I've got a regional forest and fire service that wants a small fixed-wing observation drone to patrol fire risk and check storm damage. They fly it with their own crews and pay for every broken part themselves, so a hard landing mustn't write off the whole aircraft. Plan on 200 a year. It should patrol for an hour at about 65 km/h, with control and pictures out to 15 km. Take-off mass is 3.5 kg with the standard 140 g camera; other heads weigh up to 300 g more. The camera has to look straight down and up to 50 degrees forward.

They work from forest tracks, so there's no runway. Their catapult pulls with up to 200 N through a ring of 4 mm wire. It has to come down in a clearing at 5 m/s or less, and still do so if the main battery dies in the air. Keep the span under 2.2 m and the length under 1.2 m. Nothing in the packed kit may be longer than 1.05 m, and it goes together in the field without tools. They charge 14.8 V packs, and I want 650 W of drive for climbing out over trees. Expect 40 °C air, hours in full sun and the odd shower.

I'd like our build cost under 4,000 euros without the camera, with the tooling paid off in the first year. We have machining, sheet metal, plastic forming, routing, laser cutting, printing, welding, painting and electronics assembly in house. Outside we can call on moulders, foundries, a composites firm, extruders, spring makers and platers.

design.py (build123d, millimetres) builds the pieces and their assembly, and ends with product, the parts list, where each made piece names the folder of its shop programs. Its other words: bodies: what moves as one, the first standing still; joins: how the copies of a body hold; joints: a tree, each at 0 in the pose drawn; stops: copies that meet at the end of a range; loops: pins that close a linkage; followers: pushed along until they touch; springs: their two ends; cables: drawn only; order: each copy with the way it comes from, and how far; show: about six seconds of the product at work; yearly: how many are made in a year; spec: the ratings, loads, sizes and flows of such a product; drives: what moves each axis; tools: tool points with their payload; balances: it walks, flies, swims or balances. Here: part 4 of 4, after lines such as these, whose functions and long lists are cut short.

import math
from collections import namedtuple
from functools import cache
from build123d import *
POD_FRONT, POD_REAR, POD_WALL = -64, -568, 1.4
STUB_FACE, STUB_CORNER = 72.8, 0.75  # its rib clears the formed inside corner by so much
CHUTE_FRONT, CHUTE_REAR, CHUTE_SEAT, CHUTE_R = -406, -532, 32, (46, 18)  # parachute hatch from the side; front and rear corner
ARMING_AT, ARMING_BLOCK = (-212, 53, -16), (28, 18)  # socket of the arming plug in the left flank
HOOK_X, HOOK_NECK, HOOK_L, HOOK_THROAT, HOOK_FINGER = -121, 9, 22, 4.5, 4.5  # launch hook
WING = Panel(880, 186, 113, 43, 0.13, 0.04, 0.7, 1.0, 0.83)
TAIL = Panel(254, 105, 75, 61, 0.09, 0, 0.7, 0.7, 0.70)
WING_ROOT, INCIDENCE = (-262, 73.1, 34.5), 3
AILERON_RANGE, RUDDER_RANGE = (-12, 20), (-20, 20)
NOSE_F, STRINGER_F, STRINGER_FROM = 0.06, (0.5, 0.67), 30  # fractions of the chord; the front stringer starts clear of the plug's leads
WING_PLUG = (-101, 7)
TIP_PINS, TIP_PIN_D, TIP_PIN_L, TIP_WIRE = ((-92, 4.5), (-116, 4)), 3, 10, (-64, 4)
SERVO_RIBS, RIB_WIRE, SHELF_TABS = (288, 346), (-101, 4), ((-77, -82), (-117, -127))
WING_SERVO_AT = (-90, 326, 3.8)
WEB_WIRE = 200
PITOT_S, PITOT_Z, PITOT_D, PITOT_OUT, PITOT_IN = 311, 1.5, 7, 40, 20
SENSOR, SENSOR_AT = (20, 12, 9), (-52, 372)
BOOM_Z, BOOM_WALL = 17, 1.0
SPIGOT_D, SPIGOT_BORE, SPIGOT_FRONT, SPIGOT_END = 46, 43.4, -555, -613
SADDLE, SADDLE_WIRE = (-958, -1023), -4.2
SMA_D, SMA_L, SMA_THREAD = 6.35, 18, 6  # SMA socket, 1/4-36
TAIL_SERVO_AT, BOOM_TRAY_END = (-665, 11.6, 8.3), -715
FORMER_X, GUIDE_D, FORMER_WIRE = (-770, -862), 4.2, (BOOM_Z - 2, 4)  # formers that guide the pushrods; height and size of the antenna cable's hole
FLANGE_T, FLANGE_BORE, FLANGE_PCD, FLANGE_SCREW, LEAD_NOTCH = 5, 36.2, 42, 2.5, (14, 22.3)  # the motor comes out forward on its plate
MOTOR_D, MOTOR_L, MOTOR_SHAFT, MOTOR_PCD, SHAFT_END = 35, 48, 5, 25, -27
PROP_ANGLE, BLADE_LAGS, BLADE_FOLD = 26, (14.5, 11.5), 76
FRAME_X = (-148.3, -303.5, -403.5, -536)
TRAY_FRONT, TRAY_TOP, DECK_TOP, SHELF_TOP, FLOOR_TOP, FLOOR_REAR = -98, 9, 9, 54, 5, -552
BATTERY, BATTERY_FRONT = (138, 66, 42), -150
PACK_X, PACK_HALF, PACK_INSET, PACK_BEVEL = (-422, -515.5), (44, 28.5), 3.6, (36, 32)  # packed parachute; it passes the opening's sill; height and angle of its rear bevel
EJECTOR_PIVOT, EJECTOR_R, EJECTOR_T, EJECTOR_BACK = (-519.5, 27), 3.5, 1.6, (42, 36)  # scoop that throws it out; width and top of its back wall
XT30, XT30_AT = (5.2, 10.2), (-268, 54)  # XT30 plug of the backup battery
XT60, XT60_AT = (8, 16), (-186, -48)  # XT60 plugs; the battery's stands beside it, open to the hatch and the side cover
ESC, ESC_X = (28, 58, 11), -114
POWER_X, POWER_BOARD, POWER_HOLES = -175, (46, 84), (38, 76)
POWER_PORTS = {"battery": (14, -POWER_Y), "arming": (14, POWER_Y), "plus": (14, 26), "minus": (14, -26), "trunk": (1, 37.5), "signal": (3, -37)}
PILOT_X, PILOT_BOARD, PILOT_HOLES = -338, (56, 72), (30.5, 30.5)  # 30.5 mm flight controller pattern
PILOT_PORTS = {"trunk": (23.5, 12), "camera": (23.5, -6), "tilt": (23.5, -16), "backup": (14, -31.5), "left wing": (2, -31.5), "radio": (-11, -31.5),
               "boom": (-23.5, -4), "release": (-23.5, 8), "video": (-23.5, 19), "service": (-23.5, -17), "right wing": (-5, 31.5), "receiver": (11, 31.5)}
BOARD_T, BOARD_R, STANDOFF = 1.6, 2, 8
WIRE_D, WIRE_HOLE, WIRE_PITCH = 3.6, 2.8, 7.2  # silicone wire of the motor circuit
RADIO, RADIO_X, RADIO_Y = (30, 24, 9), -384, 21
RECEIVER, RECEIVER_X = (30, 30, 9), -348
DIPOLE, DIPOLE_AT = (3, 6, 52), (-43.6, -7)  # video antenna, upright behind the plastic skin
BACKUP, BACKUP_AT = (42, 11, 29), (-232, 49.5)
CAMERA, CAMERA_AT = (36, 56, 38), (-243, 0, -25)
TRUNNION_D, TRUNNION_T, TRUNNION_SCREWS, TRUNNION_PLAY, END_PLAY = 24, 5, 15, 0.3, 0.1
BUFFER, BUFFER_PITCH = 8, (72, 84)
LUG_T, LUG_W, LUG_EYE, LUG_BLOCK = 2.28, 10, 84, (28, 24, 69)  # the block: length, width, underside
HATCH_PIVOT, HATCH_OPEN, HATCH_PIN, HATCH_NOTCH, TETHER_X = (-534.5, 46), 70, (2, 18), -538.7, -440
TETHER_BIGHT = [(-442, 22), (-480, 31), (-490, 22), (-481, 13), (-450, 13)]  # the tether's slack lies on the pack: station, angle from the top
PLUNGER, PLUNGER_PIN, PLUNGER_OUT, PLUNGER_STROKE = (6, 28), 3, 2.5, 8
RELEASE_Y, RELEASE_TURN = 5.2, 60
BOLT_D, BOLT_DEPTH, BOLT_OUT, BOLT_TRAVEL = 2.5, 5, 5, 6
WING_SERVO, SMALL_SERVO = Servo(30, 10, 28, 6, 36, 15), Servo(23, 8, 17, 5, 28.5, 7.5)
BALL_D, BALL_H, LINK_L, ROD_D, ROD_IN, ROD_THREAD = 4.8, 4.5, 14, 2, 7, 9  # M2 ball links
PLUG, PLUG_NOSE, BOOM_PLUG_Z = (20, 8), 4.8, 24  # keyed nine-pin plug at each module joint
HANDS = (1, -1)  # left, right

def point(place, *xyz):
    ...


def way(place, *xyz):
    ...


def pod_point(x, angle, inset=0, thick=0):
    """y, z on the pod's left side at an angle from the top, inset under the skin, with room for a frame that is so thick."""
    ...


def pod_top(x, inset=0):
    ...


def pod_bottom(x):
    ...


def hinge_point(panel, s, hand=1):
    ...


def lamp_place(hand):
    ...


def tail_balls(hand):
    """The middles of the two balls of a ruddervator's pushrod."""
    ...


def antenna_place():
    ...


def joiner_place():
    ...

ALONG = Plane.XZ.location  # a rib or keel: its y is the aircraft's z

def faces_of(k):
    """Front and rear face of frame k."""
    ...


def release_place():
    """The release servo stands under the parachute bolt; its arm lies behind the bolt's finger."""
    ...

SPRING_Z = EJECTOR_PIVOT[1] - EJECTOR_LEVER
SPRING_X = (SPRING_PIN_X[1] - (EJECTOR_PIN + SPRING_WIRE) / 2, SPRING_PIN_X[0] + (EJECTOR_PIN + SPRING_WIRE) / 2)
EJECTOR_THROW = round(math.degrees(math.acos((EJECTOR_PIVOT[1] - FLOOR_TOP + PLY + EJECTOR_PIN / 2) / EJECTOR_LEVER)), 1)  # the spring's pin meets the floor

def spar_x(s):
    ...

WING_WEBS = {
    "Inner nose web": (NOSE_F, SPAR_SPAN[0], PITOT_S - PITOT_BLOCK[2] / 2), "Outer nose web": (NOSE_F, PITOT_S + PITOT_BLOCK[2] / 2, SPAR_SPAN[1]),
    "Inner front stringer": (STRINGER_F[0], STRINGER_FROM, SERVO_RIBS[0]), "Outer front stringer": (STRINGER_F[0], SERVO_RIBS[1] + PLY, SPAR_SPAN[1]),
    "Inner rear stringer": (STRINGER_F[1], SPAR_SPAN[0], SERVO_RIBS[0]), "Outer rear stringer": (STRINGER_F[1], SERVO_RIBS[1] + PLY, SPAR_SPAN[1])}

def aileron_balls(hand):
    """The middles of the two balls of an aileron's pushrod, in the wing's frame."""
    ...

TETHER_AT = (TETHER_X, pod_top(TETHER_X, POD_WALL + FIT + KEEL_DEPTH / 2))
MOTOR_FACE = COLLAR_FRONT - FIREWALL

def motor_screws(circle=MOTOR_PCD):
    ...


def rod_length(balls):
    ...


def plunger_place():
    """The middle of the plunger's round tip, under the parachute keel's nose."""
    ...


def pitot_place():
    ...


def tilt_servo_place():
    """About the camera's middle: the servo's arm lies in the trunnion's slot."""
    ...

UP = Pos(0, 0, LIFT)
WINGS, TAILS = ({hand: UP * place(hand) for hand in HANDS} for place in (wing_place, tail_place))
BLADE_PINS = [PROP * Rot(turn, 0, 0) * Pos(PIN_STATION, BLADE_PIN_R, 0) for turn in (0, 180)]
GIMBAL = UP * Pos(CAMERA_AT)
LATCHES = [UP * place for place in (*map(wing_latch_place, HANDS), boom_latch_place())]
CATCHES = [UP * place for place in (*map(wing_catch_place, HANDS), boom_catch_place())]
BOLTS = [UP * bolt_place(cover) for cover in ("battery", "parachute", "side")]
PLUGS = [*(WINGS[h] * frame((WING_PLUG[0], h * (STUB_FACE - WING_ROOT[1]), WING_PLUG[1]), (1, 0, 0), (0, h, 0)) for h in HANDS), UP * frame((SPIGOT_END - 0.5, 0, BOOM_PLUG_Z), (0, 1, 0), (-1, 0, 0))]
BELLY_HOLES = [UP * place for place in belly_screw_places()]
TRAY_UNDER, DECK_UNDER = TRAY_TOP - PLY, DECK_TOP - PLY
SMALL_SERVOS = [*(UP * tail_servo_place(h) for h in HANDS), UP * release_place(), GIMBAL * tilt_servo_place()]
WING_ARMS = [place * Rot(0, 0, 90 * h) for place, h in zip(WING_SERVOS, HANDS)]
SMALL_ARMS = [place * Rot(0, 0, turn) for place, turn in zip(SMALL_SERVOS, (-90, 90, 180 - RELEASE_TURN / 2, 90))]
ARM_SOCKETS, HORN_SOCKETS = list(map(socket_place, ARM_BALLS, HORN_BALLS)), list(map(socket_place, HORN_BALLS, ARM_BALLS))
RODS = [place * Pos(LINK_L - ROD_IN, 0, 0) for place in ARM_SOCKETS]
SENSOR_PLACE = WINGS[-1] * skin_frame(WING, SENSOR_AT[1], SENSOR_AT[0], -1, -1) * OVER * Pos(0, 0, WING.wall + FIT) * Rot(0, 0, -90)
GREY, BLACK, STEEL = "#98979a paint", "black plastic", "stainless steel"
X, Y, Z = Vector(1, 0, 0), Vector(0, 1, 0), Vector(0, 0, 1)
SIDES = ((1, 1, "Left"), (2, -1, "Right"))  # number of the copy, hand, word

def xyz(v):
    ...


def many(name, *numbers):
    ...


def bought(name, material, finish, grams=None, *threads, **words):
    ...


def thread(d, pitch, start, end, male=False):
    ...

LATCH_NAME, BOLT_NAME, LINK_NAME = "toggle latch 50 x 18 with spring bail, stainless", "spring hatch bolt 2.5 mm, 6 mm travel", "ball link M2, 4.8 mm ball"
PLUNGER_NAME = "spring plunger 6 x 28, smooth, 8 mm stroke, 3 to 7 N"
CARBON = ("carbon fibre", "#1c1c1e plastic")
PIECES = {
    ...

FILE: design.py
    "Catch plate": bought("slotted catch plate 18 wide for a toggle latch, stainless", STEEL, "chrome"),
    "Bolt body": bought(BOLT_NAME, "PA6", BLACK, 2),
    "Bolt": bought(BOLT_NAME, "steel", "blackened steel", 1),
    "Plunger body": bought(PLUNGER_NAME, STEEL, STEEL, 3),
    "Plunger pin": bought(PLUNGER_NAME, STEEL, STEEL, 1),
    "Plate screw": bought("countersunk screw ISO 14581 M2.5 x 8, A2", STEEL, STEEL, None, thread(FLANGE_SCREW, 0.45, (0, 0, -1.5), (0, 0, -8), True)),
    "Centre sleeve": bought("carbon tube 16 x 14.1, 145.6 long", *CARBON, 10),
    "Wing sleeve": bought("carbon tube 16 x 14.1, 143.5 long", *CARBON, 10),
    "Wing joiner": bought("carbon tube 14 x 10, 426 long", *CARBON, 50),
    "Spar cap": bought("carbon strip 10 x 1, 870 long", *CARBON, 13.5),
    "Tail spar": bought("carbon rod 4, 100 long", *CARBON, 2),
    "Module socket": bought("keyed blind-mate panel socket, 8 contacts of 5 A and one coaxial", "PA6", BLACK, 3),
    "Module plug": bought("keyed blind-mate panel plug, 8 floating contacts of 5 A and one coaxial", "PA6", BLACK, 3),
    "Power socket": bought("XT60 panel socket, 60 A", "PA6", "yellow plastic", 5),
    "Battery plug": bought("XT60 plug, 60 A", "PA6", "yellow plastic", 4),
    "Arming plug": bought("XT60 loop plug, 60 A", "PA6", "red plastic", 6),
    "Battery": bought("lithium polymer battery 4S 14.8 V 8.4 Ah with protection and thermistor", "PVC", "#2a3f7a plastic", 850),
    "Backup battery": bought("NiMH battery pack 4.8 V 0.4 Ah with 3 A resettable fuse", "PVC", "#2a3f7a plastic", 30),
    "Backup socket": bought("XT30 panel socket, 15 A", "PA6", "yellow plastic", 2),
    "Backup plug": bought("XT30 plug, 15 A", "PA6", "yellow plastic", 1),
    "Battery strap": bought("hook-and-loop strap 20 x 250", "fabric", "black fabric", 5, flexible=True),
    "Controller tie": bought("cable tie 3.6 x 200", "PA6", BLACK, 0.7, flexible=True),
    "Radio tie": bought("cable tie 3.6 x 140", "PA6", BLACK, 0.5, flexible=True),
    "Motor controller": bought("brushless motor controller 60 A, 3 to 6S, with brake", "aluminium", BLACK, 55),
    "Radio": bought("telemetry radio module 5 V 1 W", "aluminium", "aluminium", 15),
    "Video transmitter": bought("video transmitter 12 V 1 W", "aluminium", "aluminium", 18),
    "Video antenna": bought("dipole antenna 52 long, with coaxial lead", "ABS", BLACK, 3),
    "Satellite receiver": bought("satellite receiver with compass, 5 V", "ABS", BLACK, 15),
    "Airspeed sensor": bought("differential pressure sensor 5 V, 7 kPa", "ABS", BLACK, 4),
    "Pitot probe": bought("pitot-static probe 7 mm", "aluminium", "#b9bbbd paint", 6),
    "Camera": bought("daylight video and still camera 12 V 4 W", "aluminium", BLACK, 135, thread(3, 0.5, (0, -CAMERA[1] / 2, 0), (0, 9 - CAMERA[1] / 2, 0)),
                     *(thread(2, 0.4, (k * TRUNNION_SCREWS / 2, CAMERA[1] / 2, 0), (k * TRUNNION_SCREWS / 2, CAMERA[1] / 2 - 5, 0)) for k in (1, -1))),
    "Buffer": bought("rubber buffer mount 8 x 8 M3, two tapped holes", "rubber", "black rubber", 1.5, thread(3, 0.5, (0, 0, 0), (0, 0, 3.6)), thread(3, 0.5, (0, 0, BUFFER), (0, 0, BUFFER - 3.6))),
    "Bush": bought("flanged plastic bush 4 x 5.5 x 4", "acetal (POM)", "white plastic"),
    "Shoulder screw": bought("shoulder screw 4 x 6, M3, 12.9", "steel", "blackened steel", None, thread(3, 0.5, (0, 0, 0), (0, 0, -7), True)),
    "Parachute": bought("annular parachute 1.4 m, packed, for 4 kg", "fabric", "#d8641e fabric", 135),
    "Antenna": bought("whip antenna 122 long, SMA", "TPU", "#161616 plastic", 14, thread(SMA_D, 0.706, (0, 0, 0), (0, 0, SMA_THREAD))),
    "Antenna socket": bought("SMA socket for coaxial cable", "brass", "brass", 4, thread(SMA_D, 0.706, (0, 0, SMA_THREAD), (0, 0, 0), True)),
    "Standoff": bought("brass pillar M3 x 8, tapped through", "brass", "brass", None, thread(3, 0.5, (0, 0, 0), (0, 0, STANDOFF))),
    "Tip lamp": {"bought": "LED 5", "finish": "clear"},
    **{name: {"bought": size} for size, names in {
        "ISO7045 M3x6": ("Tray screw", "Board screw", "Cradle screw", "Belly screw", "Wing latch screw", "Wing catch screw"), "ISO7045 M3x4": ("Boom latch screw",), "ISO7045 M3x8": ("Boom catch screw", "Cheek screw"), "ISO7045 M2x6": ("Arm screw", "Servo screw"),
        "ISO10642 M3x8": ("Motor screw",), "ISO4762 M3x10": ("Bracket screw",), "ISO4032 M3": ("Bracket nut", "Belly nut"), "ISO4762 M3x20": ("Spinner screw", "Blade screw"), "ISO10511 M3": ("Blade nut",), "ISO4032 M2": ("Link nut", "Servo nut"), "ISO4035 M8": ("Propeller nut",),
        "ISO7089 M8": ("Propeller washer",), "INSERT M3x4": ("Insert",),
        "ISO2338 2x18": ("Hatch pin",), "ISO2338 2.5x16": ("Index pin",), "ISO2338 3x10": ("Tip pin",), "ISO2338 3x14": ("Ejector pin",), "ISO2338 3x24": ("Spring pin",), "ISO2338 4x14": ("Incidence pin",)}.items() for name in names},
}
PIECES["Nose collar"]["threads"] = [thread(FLANGE_SCREW, 0.45, (MOTOR_FACE, *p), (MOTOR_FACE - FLANGE_T, *p)) for p in motor_screws(FLANGE_PCD)]
for name, balls in (("Aileron rod", aileron_balls(1)), ("Tail rod", tail_balls(1))):
    PIECES[name]["threads"] = [thread(ROD_D, 0.4, (end, 0, 0), (end + k * ROD_THREAD, 0, 0), True) for end, k in ((0, 1), (rod_length(balls), -1))]


def glued(copy, *others):
    return [[copy, other, "glue"] for other in others]


def wing_joins(k, hand, word):
    skins, (lower_cap, upper_cap) = (f"{word} upper skin-1", f"{word} lower skin-1"), many("Spar cap", k, k + 2)
    joins = glued(*skins) + glued(upper_cap, skins[0], f"Spar web-{k}") + glued(lower_cap, skins[1], f"Spar web-{k}")
    for name in ("Root rib", "Sleeve rib", "Inner servo rib", "Outer servo rib", "Tip rib", "Closing web", *WING_WEBS):
        joins += glued(f"{name}-{k}", *skins)
    joins += glued(f"Spar web-{k}", f"Root rib-{k}", f"Sleeve rib-{k}") + glued(f"Wing sleeve-{k}", f"Root rib-{k}", f"Sleeve rib-{k}", f"Sleeve plug-{k}") + glued(f"Root rib-{k}", f"Incidence pin-{k}", f"Module plug-{k}")
    joins += glued(f"{word} joiner box-1", f"Wing sleeve-{k}", f"Spar web-{k}", lower_cap, upper_cap)
    joins += glued(f"Servo shelf-{k}", f"Inner servo rib-{k}", f"Outer servo rib-{k}", *many("Servo nut", 2 * k - 1, 2 * k)) + glued(f"Servo cover-{k}", skins[1]) + glued(f"Nut plate-{k}", skins[0])
    joins += glued(f"{word} wing tip-1", f"Tip rib-{k}", f"Tip lamp-{k}", *many("Tip pin", k, k + 2)) + glued(f"Tip rib-{k}", *many("Tip pin", k, k + 2))
    top, bottom = f"{word} aileron top-1", f"{word} aileron bottom-1"
    return joins + glued(top, bottom, f"Aileron web-{k}") + glued(bottom, f"Aileron web-{k}", f"Aileron horn-{k}") + glued(f"Aileron hinge-{k}", skins[0], top)


def tail_joins(k, hand, word):
    skins, spars = (f"Tail skin a-{k}", f"Tail skin b-{k}")[::hand], many("Tail spar", 2 * k - 1, 2 * k)
    joins = glued(*skins) + glued(f"Rudder hinge-{k}", skins[0], f"{word} ruddervator-1") + glued(f"Rudder horn-{k}", f"{word} ruddervator-1")
    for name in ("Tail root rib", "Tail middle rib", "Tail web", "Tail nose web", "Tail cap"):
        joins += glued(f"{name}-{k}", *skins)
    for spar in spars:
        joins += glued(spar, "Saddle-1", f"Tail root rib-{k}", f"Tail middle rib-{k}")
    return joins


def shell_joins(k, hand, word):
    pod = glued(f"{word} pod shell-1", "Nose collar-1", "Front frame-1", "Main frame-1", "Rear frame-1", "Floor frame-1", "Battery tray-1", "Bay floor-1", "Hinge block-1", "Lug block-1", "Boom spigot-1", "Window ledge-1",
                "Belly strip-1", f"{word} sill doubler-1", "Hook block-1", f"{word} skid-1", *many("Belly nut", 2 * k - 1, 2 * k), f"Stub rib-{k}", f"{word} keeper-1", *many("Bolt body", 1, 2))
    boom = glued(f"{word} boom shell-1", "Boom collar-1", "Boom bulkhead-1", "Boom tray-1", "Boom doubler-1", "Boom cover-1", "Saddle-1", "Front former-1", "Rear former-1", *many("Boom strip", 1, 2))
    return pod + boom + glued(f"Stub rib-{k}", "Centre sleeve-1", f"Module socket-{k}", f"{word} keeper-1") + [[insert, f"{word} keeper-1", "press"] for insert in many("Insert", 2 * k - 1, 2 * k)]


# Glue is methacrylate or epoxy, but for what must come off again: the window and the servo and boom covers are taped, as are motor controller and radios under their ties, and receiver and backup battery sit on hook-and-loop pads
# Each module's plug is bonded while it is mated in a master gauge, so that wings and booms fit any pod
# The straps close by hook and loop
JOINS = [
    *(join for side in SIDES for joins in (shell_joins, wing_joins, tail_joins) for join in joins(*side)),
    *glued("Left pod shell-1", "Right pod shell-1"), *glued("Left boom shell-1", "Right boom shell-1"), *glued("Right pod shell-1", "Bolt body-3"),
    *glued("Main frame-1", "Battery tray-1", "Avionics deck-1", "Top shelf-1"), *glued("Rear frame-1", "Avionics deck-1", "Top shelf-1", "Bay floor-1"),
    *glued("Battery tray-1", "Front frame-1", "Battery stop-1", "Backup battery-1", "Backup socket-1", "Power socket-1"), *glued("Bay floor-1", "Floor frame-1", *many("Ejector post", 1, 2)), *glued("Bridle lug-1", "Centre sleeve-1", "Top shelf-1", "Lug block-1"),
    *glued("Top shelf-1", "Satellite receiver-1"), *glued("Rear frame-1", "Video antenna-1", "Spring pin-2", *many("Bracket nut", 1, 2)),
    *glued("Window ledge-1", "Camera window-1"), *glued("Hook block-1", "Launch hook-1", "Front frame-1"), *glued("Arming block-1", "Left pod shell-1", "Power socket-2"),
    *glued("Ejector-1", "Spring pin-1"), *(join for k in (1, 2) for join in glued(f"Ejector post-{k}", f"Ejector pin-{k}")),
    *glued("Battery hatch-1", "Battery keel-1"), *glued("Side cover-1", "Side keel-1"), *glued("Parachute hatch-1", "Parachute keel-1"), *glued("Hinge block-1", "Hatch pin-1"),
    *glued("Boom tray-1", "Boom doubler-1", *many("Servo nut", 5, 6, 7, 8)), *glued("Release bracket-1", "Plunger body-1", *many("Servo nut", 9, 10)), *glued("Cradle-1", *many("Servo nut", 11, 12)),
    *glued("Spigot bulkhead-1", "Boom spigot-1", "Module socket-3"), *glued("Boom bulkhead-1", "Boom tray-1", "Module plug-3"), *glued("Saddle-1", "Antenna socket-1"),
    *glued("Pitot socket-1", "Pitot probe-1", "Right lower skin-1", "Right upper skin-1"), *glued("Airspeed sensor-1", "Right lower skin-1"),
    *(join for n, rod in enumerate([*many("Aileron rod", 1, 2), *many("Tail rod", 1, 2)], 1) for join in glued(rod, f"Link socket-{n}")),
    *glued("Index pin-1", "Boom spigot-1"), ["Bush-1", "Cheek-1", "press"], *([f"Insert-{k}", "Hinge block-1" if k < 7 else "Cradle-1", "press"] for k in (5, 6, 7, 8)),
    ["Battery plug-1", "Power socket-1", "press"], ["Arming plug-1", "Power socket-2", "press"], ["Backup plug-1", "Backup socket-1", "press"],
    *([strap, other, "tie"] for strap in many("Battery strap", 1, 2) for other in ("Battery-1", "Battery tray-1")), ["Parachute-1", "Ejector-1", "rests"],
    *(join for tie, module, tray in (("Controller tie-1", "Motor controller-1", "Battery tray-1"), ("Radio tie-1", "Radio-1", "Avionics deck-1"), ("Radio tie-2", "Video transmitter-1", "Avionics deck-1"))
      for join in ([tie, module, "tie"], *glued(module, tray))),
]

# The three toggle latches stay shut here, so wings and boom count as part of the airframe; by hand they open, and the modules slide off
# So do battery hatch and side cover, which have no hinge: with its bolt drawn, each tips up on its tongue and comes away
BODIES = {
    "airframe": ["Left pod shell-1"],
    "propeller": ["Motor bell-1", "Collet-1", "Backplate-1", "Yoke-1", "Propeller washer-1", "Propeller nut-1", "Spinner-1", "Spinner screw-1", *many("Blade screw", 1, 2), *many("Blade nut", 1, 2)],
    "camera": ["Camera-1", "Small servo arm-4", "Trunnion-1", *many("Arm screw", 1, 2), "Shoulder screw-1"],
    "ejector": ["Ejector-1", "Spring pin-1", "Parachute-1"],
    "release arm": ["Small servo arm-3"], "parachute bolt": ["Bolt-2"], "parachute hatch": ["Parachute hatch-1", "Parachute keel-1"], "plunger": ["Plunger pin-1"],
}


def hinge(name, place, axis, span=None, on="airframe", **words):
    return {"name": name, "type": "hinge", "on": on, "moves": name, "at": xyz(place), "axis": xyz(Vector(axis).normalized()), **({"range": list(span)} if span else {}), **words}


def slide(name, place, axis, travel):
    return hinge(name, place, axis, (0, travel)) | {"type": "slide"}


JOINTS = [
    hinge("propeller", UP.position, X),
    hinge("camera", GIMBAL.position, -Y, (0, 90)),  # it sees through the window up to 60, and parks at 90
    hinge("release arm", SMALL_SERVOS[2].position, Z, (0, RELEASE_TURN)),
    slide("parachute bolt", point(BOLTS[1], 0, 0, -BOLT_DEPTH), way(BOLTS[1], -1, 0, 0), BOLT_TRAVEL),
    slide("plunger", (UP * plunger_place()).position, Z, PLUNGER_STROKE),
    # Plunger and ejector fling the hatch up; then it leaves its pin, the pack flies on off the ejector, and the hatch's tether strips the canopy
    hinge("parachute hatch", point(UP * ALONG, *HATCH_PIVOT, 0), -Y, (0, HATCH_OPEN), after={"release arm": RELEASE_TURN}, holds_by="load"),
    hinge("ejector", point(UP * ALONG, *EJECTOR_PIVOT, 0), -Y, (0, EJECTOR_THROW), after={"release arm": RELEASE_TURN, "parachute hatch": HATCH_OPEN}),
]
STOPS = [{"joint": "ejector", "at": 0, "between": ["Ejector-1", "Bay floor-1"]}, {"joint": "ejector", "at": EJECTOR_THROW, "between": ["Spring pin-1", "Bay floor-1"]}]
LOOPS = []
DRIVES = [
    {"joint": "propeller", "by": ["Motor stator-1", "Motor bell-1"], "rated": 0.6, "peak": 0.9, "speed": 45000},
    {"joint": "camera", "by": ["Small servo-4", "Small servo arm-4"], "rated": 0.13, "peak": 0.4, "speed": 300},
    {"joint": "release arm", "by": ["Small servo-3", "Small servo arm-3"], "rated": 0.13, "peak": 0.4, "speed": 400},
]
for k, (place, lag) in enumerate(zip(BLADE_PINS, BLADE_LAGS), 1):
    BODIES[f"blade {k}"] = [f"Blade-{k}"]
    JOINTS.append(hinge(f"blade {k}", place.position, way(place, 0, 0, 1), (-lag, BLADE_FOLD - lag), "propeller", holds_by="load"))  # folded, it lies along the nose
    STOPS.append({"joint": f"blade {k}", "at": -lag, "between": [f"Blade-{k}", "Yoke-1"]})
for k, hand, word in SIDES:
    surfaces = (("aileron", k, WING, WINGS, AILERON_RANGE, WING_ARMS, "Wing servo", "Aileron", "Aileron", [f"{word} aileron top-1", f"{word} aileron bottom-1", f"Aileron web-{k}"], (0.2, 0.65)),
                ("ruddervator", k + 2, TAIL, TAILS, RUDDER_RANGE, SMALL_ARMS, "Small servo", "Rudder", "Tail", [f"{word} ruddervator-1"], (0.13, 0.4)))
    for kind, n, panel, places, span, arms, servo, fitting, rod, parts, (rated, peak) in surfaces:
        name = f"{word.lower()} {kind}"
        root, tip = (point(places[hand], *hinge_point(panel, s, hand)) for s in (0, panel.span))
        BODIES |= {name: [*parts, f"{fitting} horn-{k}", f"Link ball-{n + 4}", f"Link nut-{n}"], f"{name} arm": [f"{servo} arm-{k}", f"Link ball-{n}"], f"{name} rod": [f"{rod} rod-{k}", *many("Link socket", n, n + 4)]}
        JOINTS += [hinge(name, root + (tip - root) * 0.3, (tip - root) * hand, span, flexes=f"{fitting} hinge-{k}"), hinge(f"{name} arm", arms[k - 1].position, way(arms[k - 1], 0, 0, 1)),
                   {"name": f"{name} rod", "type": "ball", "on": f"{name} arm", "moves": f"{name} rod", "at": xyz(ARM_SOCKETS[n - 1].position), "axis": xyz(way(ARM_SOCKETS[n - 1], 1, 0, 0))}]
        LOOPS.append({"between": [f"{name} rod", name], "type": "ball", "at": xyz(HORN_SOCKETS[n - 1].position), "axis": xyz(way(HORN_SOCKETS[n - 1], 0, 0, 1))})
        DRIVES.append({"joint": name, "by": [f"{servo}-{k}", f"{servo} arm-{k}"], "rated": rated, "peak": peak, "speed": 300})


def put(names, source=None, travel=20, **words):
    return {"put": [names] if isinstance(names, str) else list(names), **({"from": xyz(Vector(source).normalized()), "travel": travel} if source else {}), **words}


def group(name, source, travel, *steps_aside, **words):
    """Built aside, then put in."""
    return [{"group": name, "steps": list(steps_aside)}, put(f"@{name}", source, travel, **words)]


def up_of(place):
    return way(place, 0, 0, 1)


def link(n):
    return [f"Link ball-{n}", f"Link socket-{n}"]


def pushrod_order(n, rod):
    """The rod is screwed and glued into the servo's link. The horn's link stays unglued: off its ball, half a turn trims the length by 0.2."""
    along = way(RODS[n - 1], 1, 0, 0)
    return [put(rod, along, 300), put(link(n + 4), along, 12)]


def latch_order(k, kind, *numbers):
    place, catch = LATCHES[k - 1], up_of(CATCHES[k - 1])
    return [put(f"Catch plate-{k}", catch), put(many(f"{kind} catch screw", *numbers), catch),
            put([f"Latch {part}-{k}" for part in ("base", "lever", "bail")], path=[xyz(way(place, 2.3, 0, 0.3)), xyz(way(place, 0, 0, 20))]), put(many(f"{kind} latch screw", *numbers), up_of(place))]


def wing_order(k, hand, word):
    up, out, aft = up_of(WINGS[hand]), Y * hand, way(WINGS[hand], -1, 0, 0)
    pitot = [put("Pitot socket-1", up, 30), put("Airspeed sensor-1", up, 30)] * (hand < 0)
    return group(
        f"{word} wing", out, 160,
        put(f"{word} lower skin-1"), put(f"Spar cap-{k}", up), put(f"Spar web-{k}", up, 30), put([f"Root rib-{k}", f"Tip rib-{k}"], up, 30), put([f"{name}-{k}" for name in ("Closing web", *WING_WEBS)], up, 30),
        put(f"Sleeve rib-{k}", up, 30), put(f"{word} joiner box-1", up, 30),
        *group(f"{word} servo bay", up, 30, put(f"Servo shelf-{k}"), put(many("Servo nut", 2 * k - 1, 2 * k), up), put(f"Inner servo rib-{k}", -out, 8), put(f"Outer servo rib-{k}", out, 8)),
        put(f"Spar cap-{k + 2}", up), *group(f"{word} sleeve", -out, 150, put(f"Wing sleeve-{k}"), put(f"Sleeve plug-{k}", out, 6)), put([f"Incidence pin-{k}", f"Module plug-{k}"], -out), *pitot,
        *group(f"{word} upper skin", up, 40, put(f"{word} upper skin-1"), put(f"Nut plate-{k}", -up, 30)), *[put("Pitot probe-1", -aft, 35)] * (hand < 0),
        put(many("Tip pin", k, k + 2), out), *group(f"{word} tip", out, 20, put(f"{word} wing tip-1"), put(f"Tip lamp-{k}", up_of(WINGS[hand] * lamp_place(hand)))),
        put([f"Wing servo-{k}", f"Wing servo arm-{k}"], -up, 30), put(many("Servo screw", 2 * k - 1, 2 * k), -up), put(f"Servo cover-{k}", -up),
        *group(f"{word} aileron", aft, 25, put(f"{word} aileron bottom-1"), put(f"Aileron web-{k}", up), put(f"{word} aileron top-1", up), put(f"Aileron horn-{k}", -up)), put(f"Aileron hinge-{k}", up),
        *group(f"{word} aileron linkage", out, 8, put(link(k)), *pushrod_order(k, f"Aileron rod-{k}")), put(f"Link nut-{k}", -out, 5))


def tail_order(k, hand, word):
    """The formers lead the pushrod to its link, which is held through the boom's opening."""
    up, out = up_of(TAILS[hand]), way(TAILS[hand], 0, hand, 0)
    top, bottom = (f"Tail skin a-{k}", f"Tail skin b-{k}")[::hand]
    return [put(many("Tail spar", 2 * k - 1, 2 * k), out, 30),
            *group(f"{word} tail", out, 100, put(bottom), put([f"Tail web-{k}", f"Tail nose web-{k}"], up), put([f"Tail root rib-{k}", f"Tail middle rib-{k}"], up), put(top, up), put(f"Tail cap-{k}", out)),
            *pushrod_order(k + 2, f"Tail rod-{k}"),
            *group(f"{word} ruddervator", None, 0, put(f"{word} ruddervator-1"), put(f"Rudder horn-{k}", up), path=[xyz(out * 3.4), xyz(-X * 40)]), put(f"Rudder hinge-{k}", up), put(f"Link nut-{k + 2}", out, 5)]


def bolt(k):
    return [f"Bolt body-{k}", f"Bolt-{k}"]


# Screws in metal are set with medium threadlocker
# Battery, parachute and the three covers go in last, each cover hooked at its rear and swung shut with its bolt held back; here they precede the right shell
ORDER = [
    put("Top shelf-1"), put("Bridle lug-1", -Z, 50), put("Satellite receiver-1", Z), put("Lug block-1", Z, 30), put("Main frame-1", X),
    *group("deck", -X, 20, put("Avionics deck-1"), put(many("Standoff", 5, 6, 7, 8), -Z), put(many("Tray screw", 5, 6, 7, 8), Z), put("Autopilot-1", -Z), put(many("Board screw", 5, 6, 7, 8), -Z),
           put(["Radio-1", "Video transmitter-1"], -Z), put(many("Radio tie", 1, 2), in_place="threaded")),
    put("Rear frame-1", -X), put([*many("Bracket nut", 1, 2), "Video antenna-1"], X, 8),
    *group("release", -X, 30, put("Release bracket-1"), put(["Plunger body-1", "Plunger pin-1"], Z, 35), put(many("Servo nut", 9, 10), -Z), put(["Small servo-3", "Small servo arm-3"], Z), put(many("Servo screw", 9, 10), Z)),
    put(many("Bracket screw", 1, 2), -X), *group("floor", -X, 20, put("Bay floor-1"), put("Floor frame-1", -Z), put(many("Ejector post", 1, 2), Z), put("Ejector-1", Z, 50),
                                                      put("Ejector pin-1", Y), put("Ejector pin-2", -Y), put("Spring pin-1", Y, 30)),
    put("Ejector spring-1", X, 120), put("Spring pin-2", Y, 30),
    *group("tray", X, 20, put("Battery tray-1"), put("Front frame-1", -Z, 40), put(["Power socket-1", "Backup socket-1", "Backup battery-1", "Battery stop-1"], Z), put("Motor controller-1", -Z), put("Controller tie-1", in_place="threaded"),
           put(many("Standoff", 1, 2, 3, 4), -Z), put(many("Tray screw", 1, 2, 3, 4), Z), put("Power board-1", -Z), put(many("Board screw", 1, 2, 3, 4), -Z),
           *group("camera mount", -Z, 30, put("Cradle-1"), put(many("Insert", 7, 8), -Y), put(many("Servo nut", 11, 12), -Y), put(many("Buffer", 1, 2, 3, 4), Z), put(many("Cradle screw", 1, 2, 3, 4), -Z),
                  put(["Small servo-4", "Small servo arm-4"], path=[[0, 2.05, 0], [0, 0, -40]]), put(many("Servo screw", 11, 12), Y),
                  *group("camera head", -Y, 80, put("Camera-1"), put("Trunnion-1", Y), put(many("Arm screw", 1, 2), Y)),
                  *group("cheek", None, 0, put("Cheek-1"), put("Bush-1", -Y), path=[[0, -2, 0], [0, -2, -4], [0, -30, 0]]), put(many("Cheek screw", 1, 2), -Y), put("Shoulder screw-1", -Y)),
           put(many("Tray screw", 9, 10, 11, 12), Z)),
    put("Centre sleeve-1", Y, 100), put("Stub rib-1", Y), put("Stub rib-2", -Y), *group("left shell", Y, 100, put("Left pod shell-1"), put("Left sill doubler-1", -Y), put(many("Belly nut", 1, 2), Z), put("Arming block-1", -Y), put("Power socket-2", -Y)),
    put(["Nose collar-1", "Window ledge-1", "Belly strip-1"], -Y, 80), *group("hook", -Y, 60, put("Hook block-1"), put("Launch hook-1", -Z)),
    *group("spigot", -Y, 60, put("Boom spigot-1"), put("Index pin-1", -X), put("Spigot bulkhead-1", -X), put("Module socket-3", -X)),
    put(bolt(1), -Y, 30), put(bolt(2), -Y, 70), put("Parachute-1", -Y, 110),
    put("Battery-1", Z, 80), put(many("Battery strap", 1, 2), in_place="threaded"), put("Backup plug-1", path=[[0, 0, 8], [0, -12, 0], [0, 0, 70]]), put("Battery plug-1", path=[[0, 0, 8], [0, -40, 0]]),
    *group("battery hatch", None, 0, put("Battery hatch-1"), put("Battery keel-1", -Z, 30), path=[[0, -3, 0], [0, 0, 60]]),
    *group("hatch", Z - 0.1 * X, 60, put("Parachute hatch-1"), put("Parachute keel-1", -Z, 50), aside={"Bolt-2": xyz(way(BOLTS[1], -BOLT_TRAVEL, 0, 0))}),
    *group("hinge", None, 0, put("Hinge block-1"), put(many("Insert", 5, 6), up_of(CATCHES[2])), path=[[0, 0, -14], [0, -50, 0]]), put("Hatch pin-1", -Y),
    *group("right shell", -Y, 100, put("Right pod shell-1"), put("Right sill doubler-1", Y), put(many("Belly nut", 3, 4), Z), *group("side cover", Y, 70, put("Side cover-1"), put("Side keel-1", Y, 30), put(bolt(3), way(BOLTS[2], -1, 0, 0)))), put(["Camera window-1", "Left skid-1", "Right skid-1"], -Z),
    *group("motor", X, 60, put("Motor plate-1"), put(["Motor stator-1", "Motor bell-1", "Collet-1"], -X, 30), put(many("Motor screw", 1, 2, 3, 4), X)), put(many("Plate screw", 1, 2, 3, 4), X),
    *(step for k, hand, word in SIDES for step in (put(f"Module socket-{k}", Y * hand), put(f"{word} keeper-1", Z), put(many("Insert", 2 * k - 1, 2 * k), up_of(CATCHES[k - 1])))),
    put("Belly cover-1", -Z), *(put(f"Belly screw-{k}", up_of(hole)) for k, hole in enumerate(BELLY_HOLES, 1)),
    put("Backplate-1", X, 30),
    *group("rotor", X, 20, put("Yoke-1"), *(step for k, place in enumerate(BLADE_PINS, 1) for step in (put(f"Blade-{k}", way(place, 0, 1, 0)), put(f"Blade screw-{k}", up_of(place)), put(f"Blade nut-{k}", -up_of(place))))),
    put("Propeller washer-1", X), put("Propeller nut-1", X), put("Spinner-1", X), put("Spinner screw-1", X, 25),
    *group("boom", -X, 60, put("Left boom shell-1"), put("Boom collar-1", -Y, 40), *group("saddle", -Y, 30, put("Saddle-1"), put("Antenna socket-1", up_of(antenna_place()), 25)),
           *group("servo tray", -Y, 40, put("Boom tray-1"), put(many("Servo nut", 5, 6, 7, 8), Z), put("Boom bulkhead-1", X),
                  *(step for k in (1, 2) for step in (put([f"Small servo-{k}", f"Small servo arm-{k}"], -Z), put(many("Servo screw", 2 * k + 3, 2 * k + 4), -Z), put(link(k + 2), -Z))), put("Boom doubler-1", -Z)),
           *group("formers", -Y, 40, put("Boom strip-1"), put(["Front former-1", "Rear former-1"], Z), put("Boom strip-2", Z)),
           put("Right boom shell-1", -Y, 40), put("Module plug-3", X, 60), *tail_order(*SIDES[0]), *tail_order(*SIDES[1]), put("Boom cover-1", -Z), put("Antenna-1", up_of(antenna_place()))),
    *latch_order(3, "Boom", 1, 2), put("Wing joiner-1", Y, 300),
    *(step for k, hand, word in SIDES for step in (*wing_order(k, hand, word), *latch_order(k, "Wing", 2 * k - 1, 2 * k))),
    put("Arming plug-1", Y),
]


def cable(d, colour, leaves, *points, arrives, place=UP, start="airframe", end="airframe"):
    """Through points given in a place's frame, with the directions in which it leaves the first and arrives at the last."""
    points = [Vector(p) for p in points]
    ways = [Vector(leaves), *((c - b).normalized() * (b - a).length + (b - a).normalized() * (c - b).length for a, b, c in zip(points, points[1:], points[2:])), Vector(arrives)]
    bodies = [start] * (len(points) - 1) + [end]
    return {"d": d, "finish": f"{colour} rubber", "through": [[body, xyz(point(place, *p)), xyz(way(place, *w.normalized()))] for body, p, w in zip(bodies, points, ways)]}


SERVO_LEAD, CORE_D = ("brown", "red", "orange"), 1.1


def lead(colours, across, leaves, *points, **words):
    """Single cores that lie side by side."""
    for k, colour in enumerate(colours):
        yield cable(CORE_D, colour, leaves, *(Vector(p) + across * (k - (len(colours) - 1) / 2) * (CORE_D + 0.1) for p in points), **words)


def power_port(name, high=0, across=0):
    """Under a socket of the power board, which hangs face down."""
    x, y = POWER_PORTS[name]
    return POWER_X + x, across - y, TRAY_UNDER - STANDOFF - BOARD_T - high


def pilot_port(name):
    """Under a socket of the autopilot, which hangs face down."""
    x, y = PILOT_PORTS[name]
    return PILOT_X + x, -y, DECK_UNDER - STANDOFF - BOARD_T - 4.2


def heavy_cables():
    top, under, low = TRAY_TOP + 16, TRAY_UNDER - ESC[2], (FRAME_X[0] - 1, -15)
    for colour, k, pole in (("red", -1, "plus"), ("black", 1, "minus")):
        off = k * WIRE_PITCH / 2
        x, y = XT60_AT[0] - off, XT60_AT[1]
        yield cable(WIRE_D, colour, X, (BATTERY_FRONT, -14, 36 + off), (-137, -27, 36 + off), (-150, -41, 36 + off), (x + 12, y + 2, 38 + off), (x, y, top), arrives=-Z)
        end = power_port("battery", across=off)
        yield cable(WIRE_D, colour, -Z, (x, y, TRAY_TOP - 7), (x, y + 6, -16), (x + 5, -20, -23), (end[0] - 8, end[1] - 7, -19), end, arrives=Z)
        end, (x, y, z) = power_port("arming", across=-off), ARMING_AT
        yield cable(WIRE_D, "red", -Y, (x - off, y - 7, z), (x + 8 - off, 32, -24), (-186 - off, 10 - off, -31), (end[0] - 7, end[1] + 4, -25), end, arrives=Z)
        yield cable(WIRE_D, colour, -Z, power_port(pole), (low[0], k * 25, low[1]), (-130, k * 24, low[1] - 0.5), (-118, k * 24, under), arrives=Z)
    for y in (-4, 0, 4):
        yield cable(2.8, "black", -Z, (-108, y, under), (-93, y, -22), (-62, y, -22), (-49, y, -math.sqrt((MOTOR_D / 2) ** 2 - y * y)), arrives=(1, 0, 1))


def pod_cables():
    plug, radio, socket, release = point(UP.inverse() * PLUGS[0], 0, 0, -12), DECK_UNDER - RADIO[2], SPIGOT_END + 11.5, release_place().position
    main, rear, dipole = FRAME_X[1], FRAME_X[2], (faces_of(2)[0] + DIPOLE[0] / 2, *DIPOLE_AT)
    yield cable(1.6, "white", -Z, (-123, 18, TRAY_UNDER - ESC[2]), (-134, 20, -20), (-158, 30, -21), power_port("signal", 4.2), arrives=Z)
    yield cable(4, "black", -Z, power_port("trunk", 5.7), (-180, -42, -27), (-198, -51, -22), (-222, -55, 0), (-266, -55, 0), (-285, -42, -20), (main, -20, -30), pilot_port("trunk"), arrives=Z)
    yield from lead(SERVO_LEAD, Z, -X, (CAMERA_AT[0] + SMALL_SERVO.near - SMALL_SERVO.long, tilt_servo_place().position.Y + SMALL_SERVO.high - 4, CAMERA_AT[2]), (-283, 40, -28), (main, 19, -29), (-312, 16, -20), pilot_port("tilt"), arrives=Z)
    yield cable(2.4, "black", -Z, pilot_port("camera"), (main, 4, -33), (-296, -8, -38), (-289, -24, -39), (-277, -20, -35), (-274, -5, -28), (CAMERA_AT[0] - CAMERA[0] / 2, 0, CAMERA_AT[2]), arrives=X, end="camera")  # with a loop for the tilt
    for hand, wing, unit_port in ((1, "left wing", "radio"), (-1, "right wing", "video")):
        x, y, _ = pilot_port(unit_port)
        yield cable(3.6, "black", -Z, pilot_port(wing), (-343, hand * 41, -21), (-350, hand * 50, -6), (-359, hand * 47, 20), (plug.X, hand * plug.Y, plug.Z), arrives=Y * hand)
        yield cable(2, "black", -Z, pilot_port(unit_port), ((x + RADIO_X + 8) / 2, (y + hand * 26) / 2, -15), (RADIO_X + 8, hand * 26, radio), arrives=Z)
    yield cable(2, "black", X, (RECEIVER_X + RECEIVER[0] / 2, -11, SHELF_TOP + 5), (-323, -17, 52), (-327, -36, 28), (-327, -45, -4), (-327, -39, -15), pilot_port("receiver"), arrives=Z)
    yield from lead(("red", "black"), Y, -X, (BACKUP_AT[0] - BACKUP[0] / 2, BACKUP_AT[1], TRAY_TOP + 25), (*XT30_AT, TRAY_TOP + 16), arrives=-Z)
    yield from lead(("red", "black"), Y, -Z, (*XT30_AT, TRAY_TOP - 7), (-279, 54, -7), (-294, 42, -11), (main, 31, -10), (-318, 31, -16), pilot_port("backup"), arrives=Z)
    yield from lead(SERVO_LEAD, Y, -Z, (release.X, -8, release.Z - SMALL_SERVO.high), (-389, -1, 20), (RADIO_X, 0, DECK_UNDER), (-378, -2, -12), (-368, -6, -16), pilot_port("release"), arrives=Z)
    tail = lambda hand: ((rear, hand * 18, -8), (-500, hand * 17, -4), (-522, hand * 15.5, -3.5), (FRAME_X[3], hand * 10, -4), (-556, hand * 5, -0.5), (-580, hand * 4, 19), (socket, hand * 4, BOOM_PLUG_Z))
    yield cable(3, "black", -Z, pilot_port("boom"), (-371, 0, -22), (-386, -14, -16), *tail(-1), arrives=-X)
    yield cable(2.5, "brown", -Z, (RADIO_X + 8, 16, radio), (-387, 17, -12), *tail(1), arrives=-X)
    yield cable(1.8, "brown", -Z, (RADIO_X - 7, -28, radio), (-395, -36, -15), dipole, arrives=Z)


def boom_cables():
    plug, (x, y, z) = SPIGOT_END - 9.6, TAIL_SERVO_AT
    for hand in HANDS:
        yield from lead(SERVO_LEAD, Y, -X, (plug, hand * 5, BOOM_PLUG_Z), (x + SMALL_SERVO.long - SMALL_SERVO.near, hand * y, z + SMALL_SERVO.high - 3), arrives=-X)
    yield cable(2.5, "brown", -X, (plug, 0, BOOM_PLUG_Z), (-700, 0, 20), *((x, 0, FORMER_WIRE[0]) for x in FORMER_X), (SADDLE[0] + 5, 0, BOOM_Z + SADDLE_WIRE), (point(antenna_place(), 0, 0, -SMA_L).X + 2, 0, BOOM_Z + SADDLE_WIRE), arrives=-X)


def wing_cables(hand):
    def flip(p):
        return Vector(p[0], hand * p[1], p[2])
    def run(d, colour, leaves, *points, arrives):
        return cable(d, colour, flip(leaves), *map(flip, points), arrives=flip(arrives), place=WINGS[hand])
    (x, z), s, web = WING_PLUG, STUB_FACE - WING_ROOT[1] + 9.1, spar_x(WEB_WIRE)
    lamp, span = point(lamp_place(1), 0, 0, -4), (0, 1, 0)
    to_servo = (x - 5, s, z), *((RIB_WIRE[0], at, RIB_WIRE[1]) for at in (SERVO_RIBS[0] - 20, WING_SERVO_AT[1] - WING_SERVO.high))
    yield from lead(SERVO_LEAD, X, flip(span), *map(flip, to_servo), arrives=flip(span), place=WINGS[hand])
    yield run(1.5, "red", span, (x, s, z), (-87, STRINGER_FROM, 6), (-82, 170, 6), (web, WEB_WIRE + 5, 6), (-60, 240, 7), (-58, 372, 10), (TIP_WIRE[0], 860, TIP_WIRE[1]), (TIP_WIRE[0], 890, TIP_WIRE[1]), tuple(lamp), arrives=(1, 3, -0.3))
    if hand < 0:
        (at, s_at), nose, low = SENSOR_AT, pitot_place().position.X - PITOT_IN - 7, (WINGS[-1].inverse() * SENSOR_PLACE).position.Z
        yield run(2, "black", span, (x + 5, s, z), (-83, STRINGER_FROM, 5), (-79, 160, 6), (web, WEB_WIRE - 5, 6), (-56, 235, 5), (-61.5, 320, 2), (at - 5, s_at - SENSOR[0] / 2, low + 2), arrives=span)
        for k in (1, -1):
            yield run(3, "white", (-1, 0, 0), (nose, PITOT_S + k * 1.9, PITOT_Z), (at + k * 2.5, PITOT_S + 14, PITOT_Z), (at + k * 2.5, s_at - SENSOR[0] / 2 - 5, low + SENSOR[2] / 2 + 1), arrives=span)


def riser():
    """The parachute's cord, from the lug's eye over the pod's back, with a red sleeve on its splice; and the hatch's tether to the canopy's crown."""
    lug, on = joiner_place().position.X, lambda x, y, lift: (x, y, pod_top(x) + lift)
    yield cable(2, "black", (-1, 0.3, -0.2), (lug, 0, LUG_EYE), on(lug - 25, 6, 2.2), on(-380, 9, 0.9), on(CHUTE_FRONT + 7, 9, 1.6), on(CHUTE_FRONT - 2, 9, -1), (PACK_X[0], 9, 58), arrives=(-1, 0, -0.6), end="ejector")
    bight = [(x, *pod_point(x, math.radians(angle), (POD_WALL + PACK_INSET) / 2)) for x, angle in TETHER_BIGHT]
    yield cable(1.5, "white", (-1, 0.3, -0.1), on(PACK_X[0] - 4, 8, -PACK_INSET - 0.3), *bight, (TETHER_AT[0], 0, TETHER_AT[1]), arrives=-Y, start="ejector", end="parachute hatch")
    yield cable(4.5, "red", (-1, 0.25, -0.1), (lug - 7, 2, LUG_EYE - 1), on(lug - 25, 6, 2.2), arrives=(-1, 0.2, -0.08))


# Supply rails
# 14.8 V, 60 A: battery, XT60, power board (shunt), arming plug, motor controller, three phases to the motor; the arming plug goes in last, from outside, and pulling it stops the drive
# 6 V, 3 A (4 A peak): converter on the power board, trunk to the autopilot, whose timers drive the six servos (stalled, 1 A in each wing and 0.5 A the others): ailerons through the wing plugs, ruddervators through the boom plug, release and camera tilt direct; each of the five branches has a resettable fuse
# 5 V, 2 A: converter on the power board: autopilot, radio, satellite receiver, airspeed sensor (right wing plug) and tip lamps (both wing plugs)
# 12 V, 1 A: converter on the power board: camera and video transmitter, by way of the autopilot
# 4.8 V, 2 A: backup battery with its own fuse, by the XT30 under the battery hatch; through diodes it feeds only the release servo and the autopilot's own chips, and only when the 6 V rail has failed; the autopilot measures it and keeps it charged
# The battery's own protection guards the motor circuit, a 4 A fuse on the power board the three converters
# A cable under 3 mm that stands alone is a sheathed lead of several cores, and the motor's and servos' leads part at in-line plugs
# The motor controller's signal comes through the trunk and the power board; the radio's coaxial cable runs through the boom plug to the whip, the video transmitter's to its dipole
CABLES = [*heavy_cables(), *pod_cables(), *boom_cables(), *wing_cables(1), *wing_cables(-1), *riser()]

product = {
    "name": "Granat-2 fixed-wing observation drone",
    "yearly": 200,
    "pieces": PIECES,
    "bodies": BODIES,
    "joins": JOINS,
    "joints": JOINTS,
    "stops": STOPS,
    "loops": LOOPS,
    "followers": [{"joint": "parachute bolt", "between": ["Bolt-2", "Small servo arm-3"], "toward": -1}, {"joint": "plunger", "between": ["Plunger pin-1", "Parachute keel-1"], "toward": 1},
                  {"joint": "ejector", "between": ["Parachute-1", "Parachute keel-1"], "toward": 1}],
    "springs": [{"copy": "Ejector spring-1", "from": ["airframe", xyz(point(UP, SPRING_X[0], 0, SPRING_Z))], "to": ["ejector", xyz(point(UP, SPRING_X[1], 0, SPRING_Z))]}],
    "drives": DRIVES,
    "tools": [{"on": "Camera-1", "at": xyz(point(GIMBAL, 0, 0, -CAMERA[2] / 2 - 3)), "payload_kg": 0.3}],  # what the heaviest camera adds to this one
    "balances": True,  # it flies, and has no landing gear
    "cables": CABLES,
    "order": ORDER,
    "show": [
        {"move": {"propeller": 1080, "left aileron": AILERON_RANGE[1], "right aileron": AILERON_RANGE[0]}, "seconds": 1.2, "steady": True},
        {"move": {"propeller": 2160, "left aileron": AILERON_RANGE[0], "right aileron": AILERON_RANGE[1], "left ruddervator": RUDDER_RANGE[1], "right ruddervator": RUDDER_RANGE[1], "camera": 45}, "seconds": 1.2, "steady": True},
        {"move": {"propeller": 3240, "left aileron": 0, "right aileron": 0, "left ruddervator": RUDDER_RANGE[0], "right ruddervator": RUDDER_RANGE[1], "camera": 90}, "seconds": 1.2, "steady": True},
        {"move": {"propeller": 3600 - PROP_ANGLE, "left ruddervator": 0, "right ruddervator": 0, "camera": 0}, "seconds": 0.9},
        {"move": {"blade 1": BLADE_FOLD - BLADE_LAGS[0], "blade 2": BLADE_FOLD - BLADE_LAGS[1], "release arm": RELEASE_TURN}, "seconds": 0.8},
        {"move": {"parachute hatch": HATCH_OPEN}, "seconds": 0.7},
    ],
    "spec": {"size": [1070, 2000, None], "grams": 3500, "volts": 14.8, "watts": 650, "run_hours": 1,
             "loads": [{"on": "Bridle lug-1", "newtons": 300, "way": [-1, 0, 0.3], "at": xyz(point(UP, joiner_place().position.X, 0, LUG_EYE))},  # the canopy's opening shock
                       {"on": "Launch hook-1", "newtons": 200, "way": [1, 0, -0.2], "at": xyz(point(UP, HOOK_X - HOOK_NECK, 0, pod_bottom(HOOK_X - HOOK_NECK) - HOOK_THROAT / 2))}]},  # the catapult's pull
}
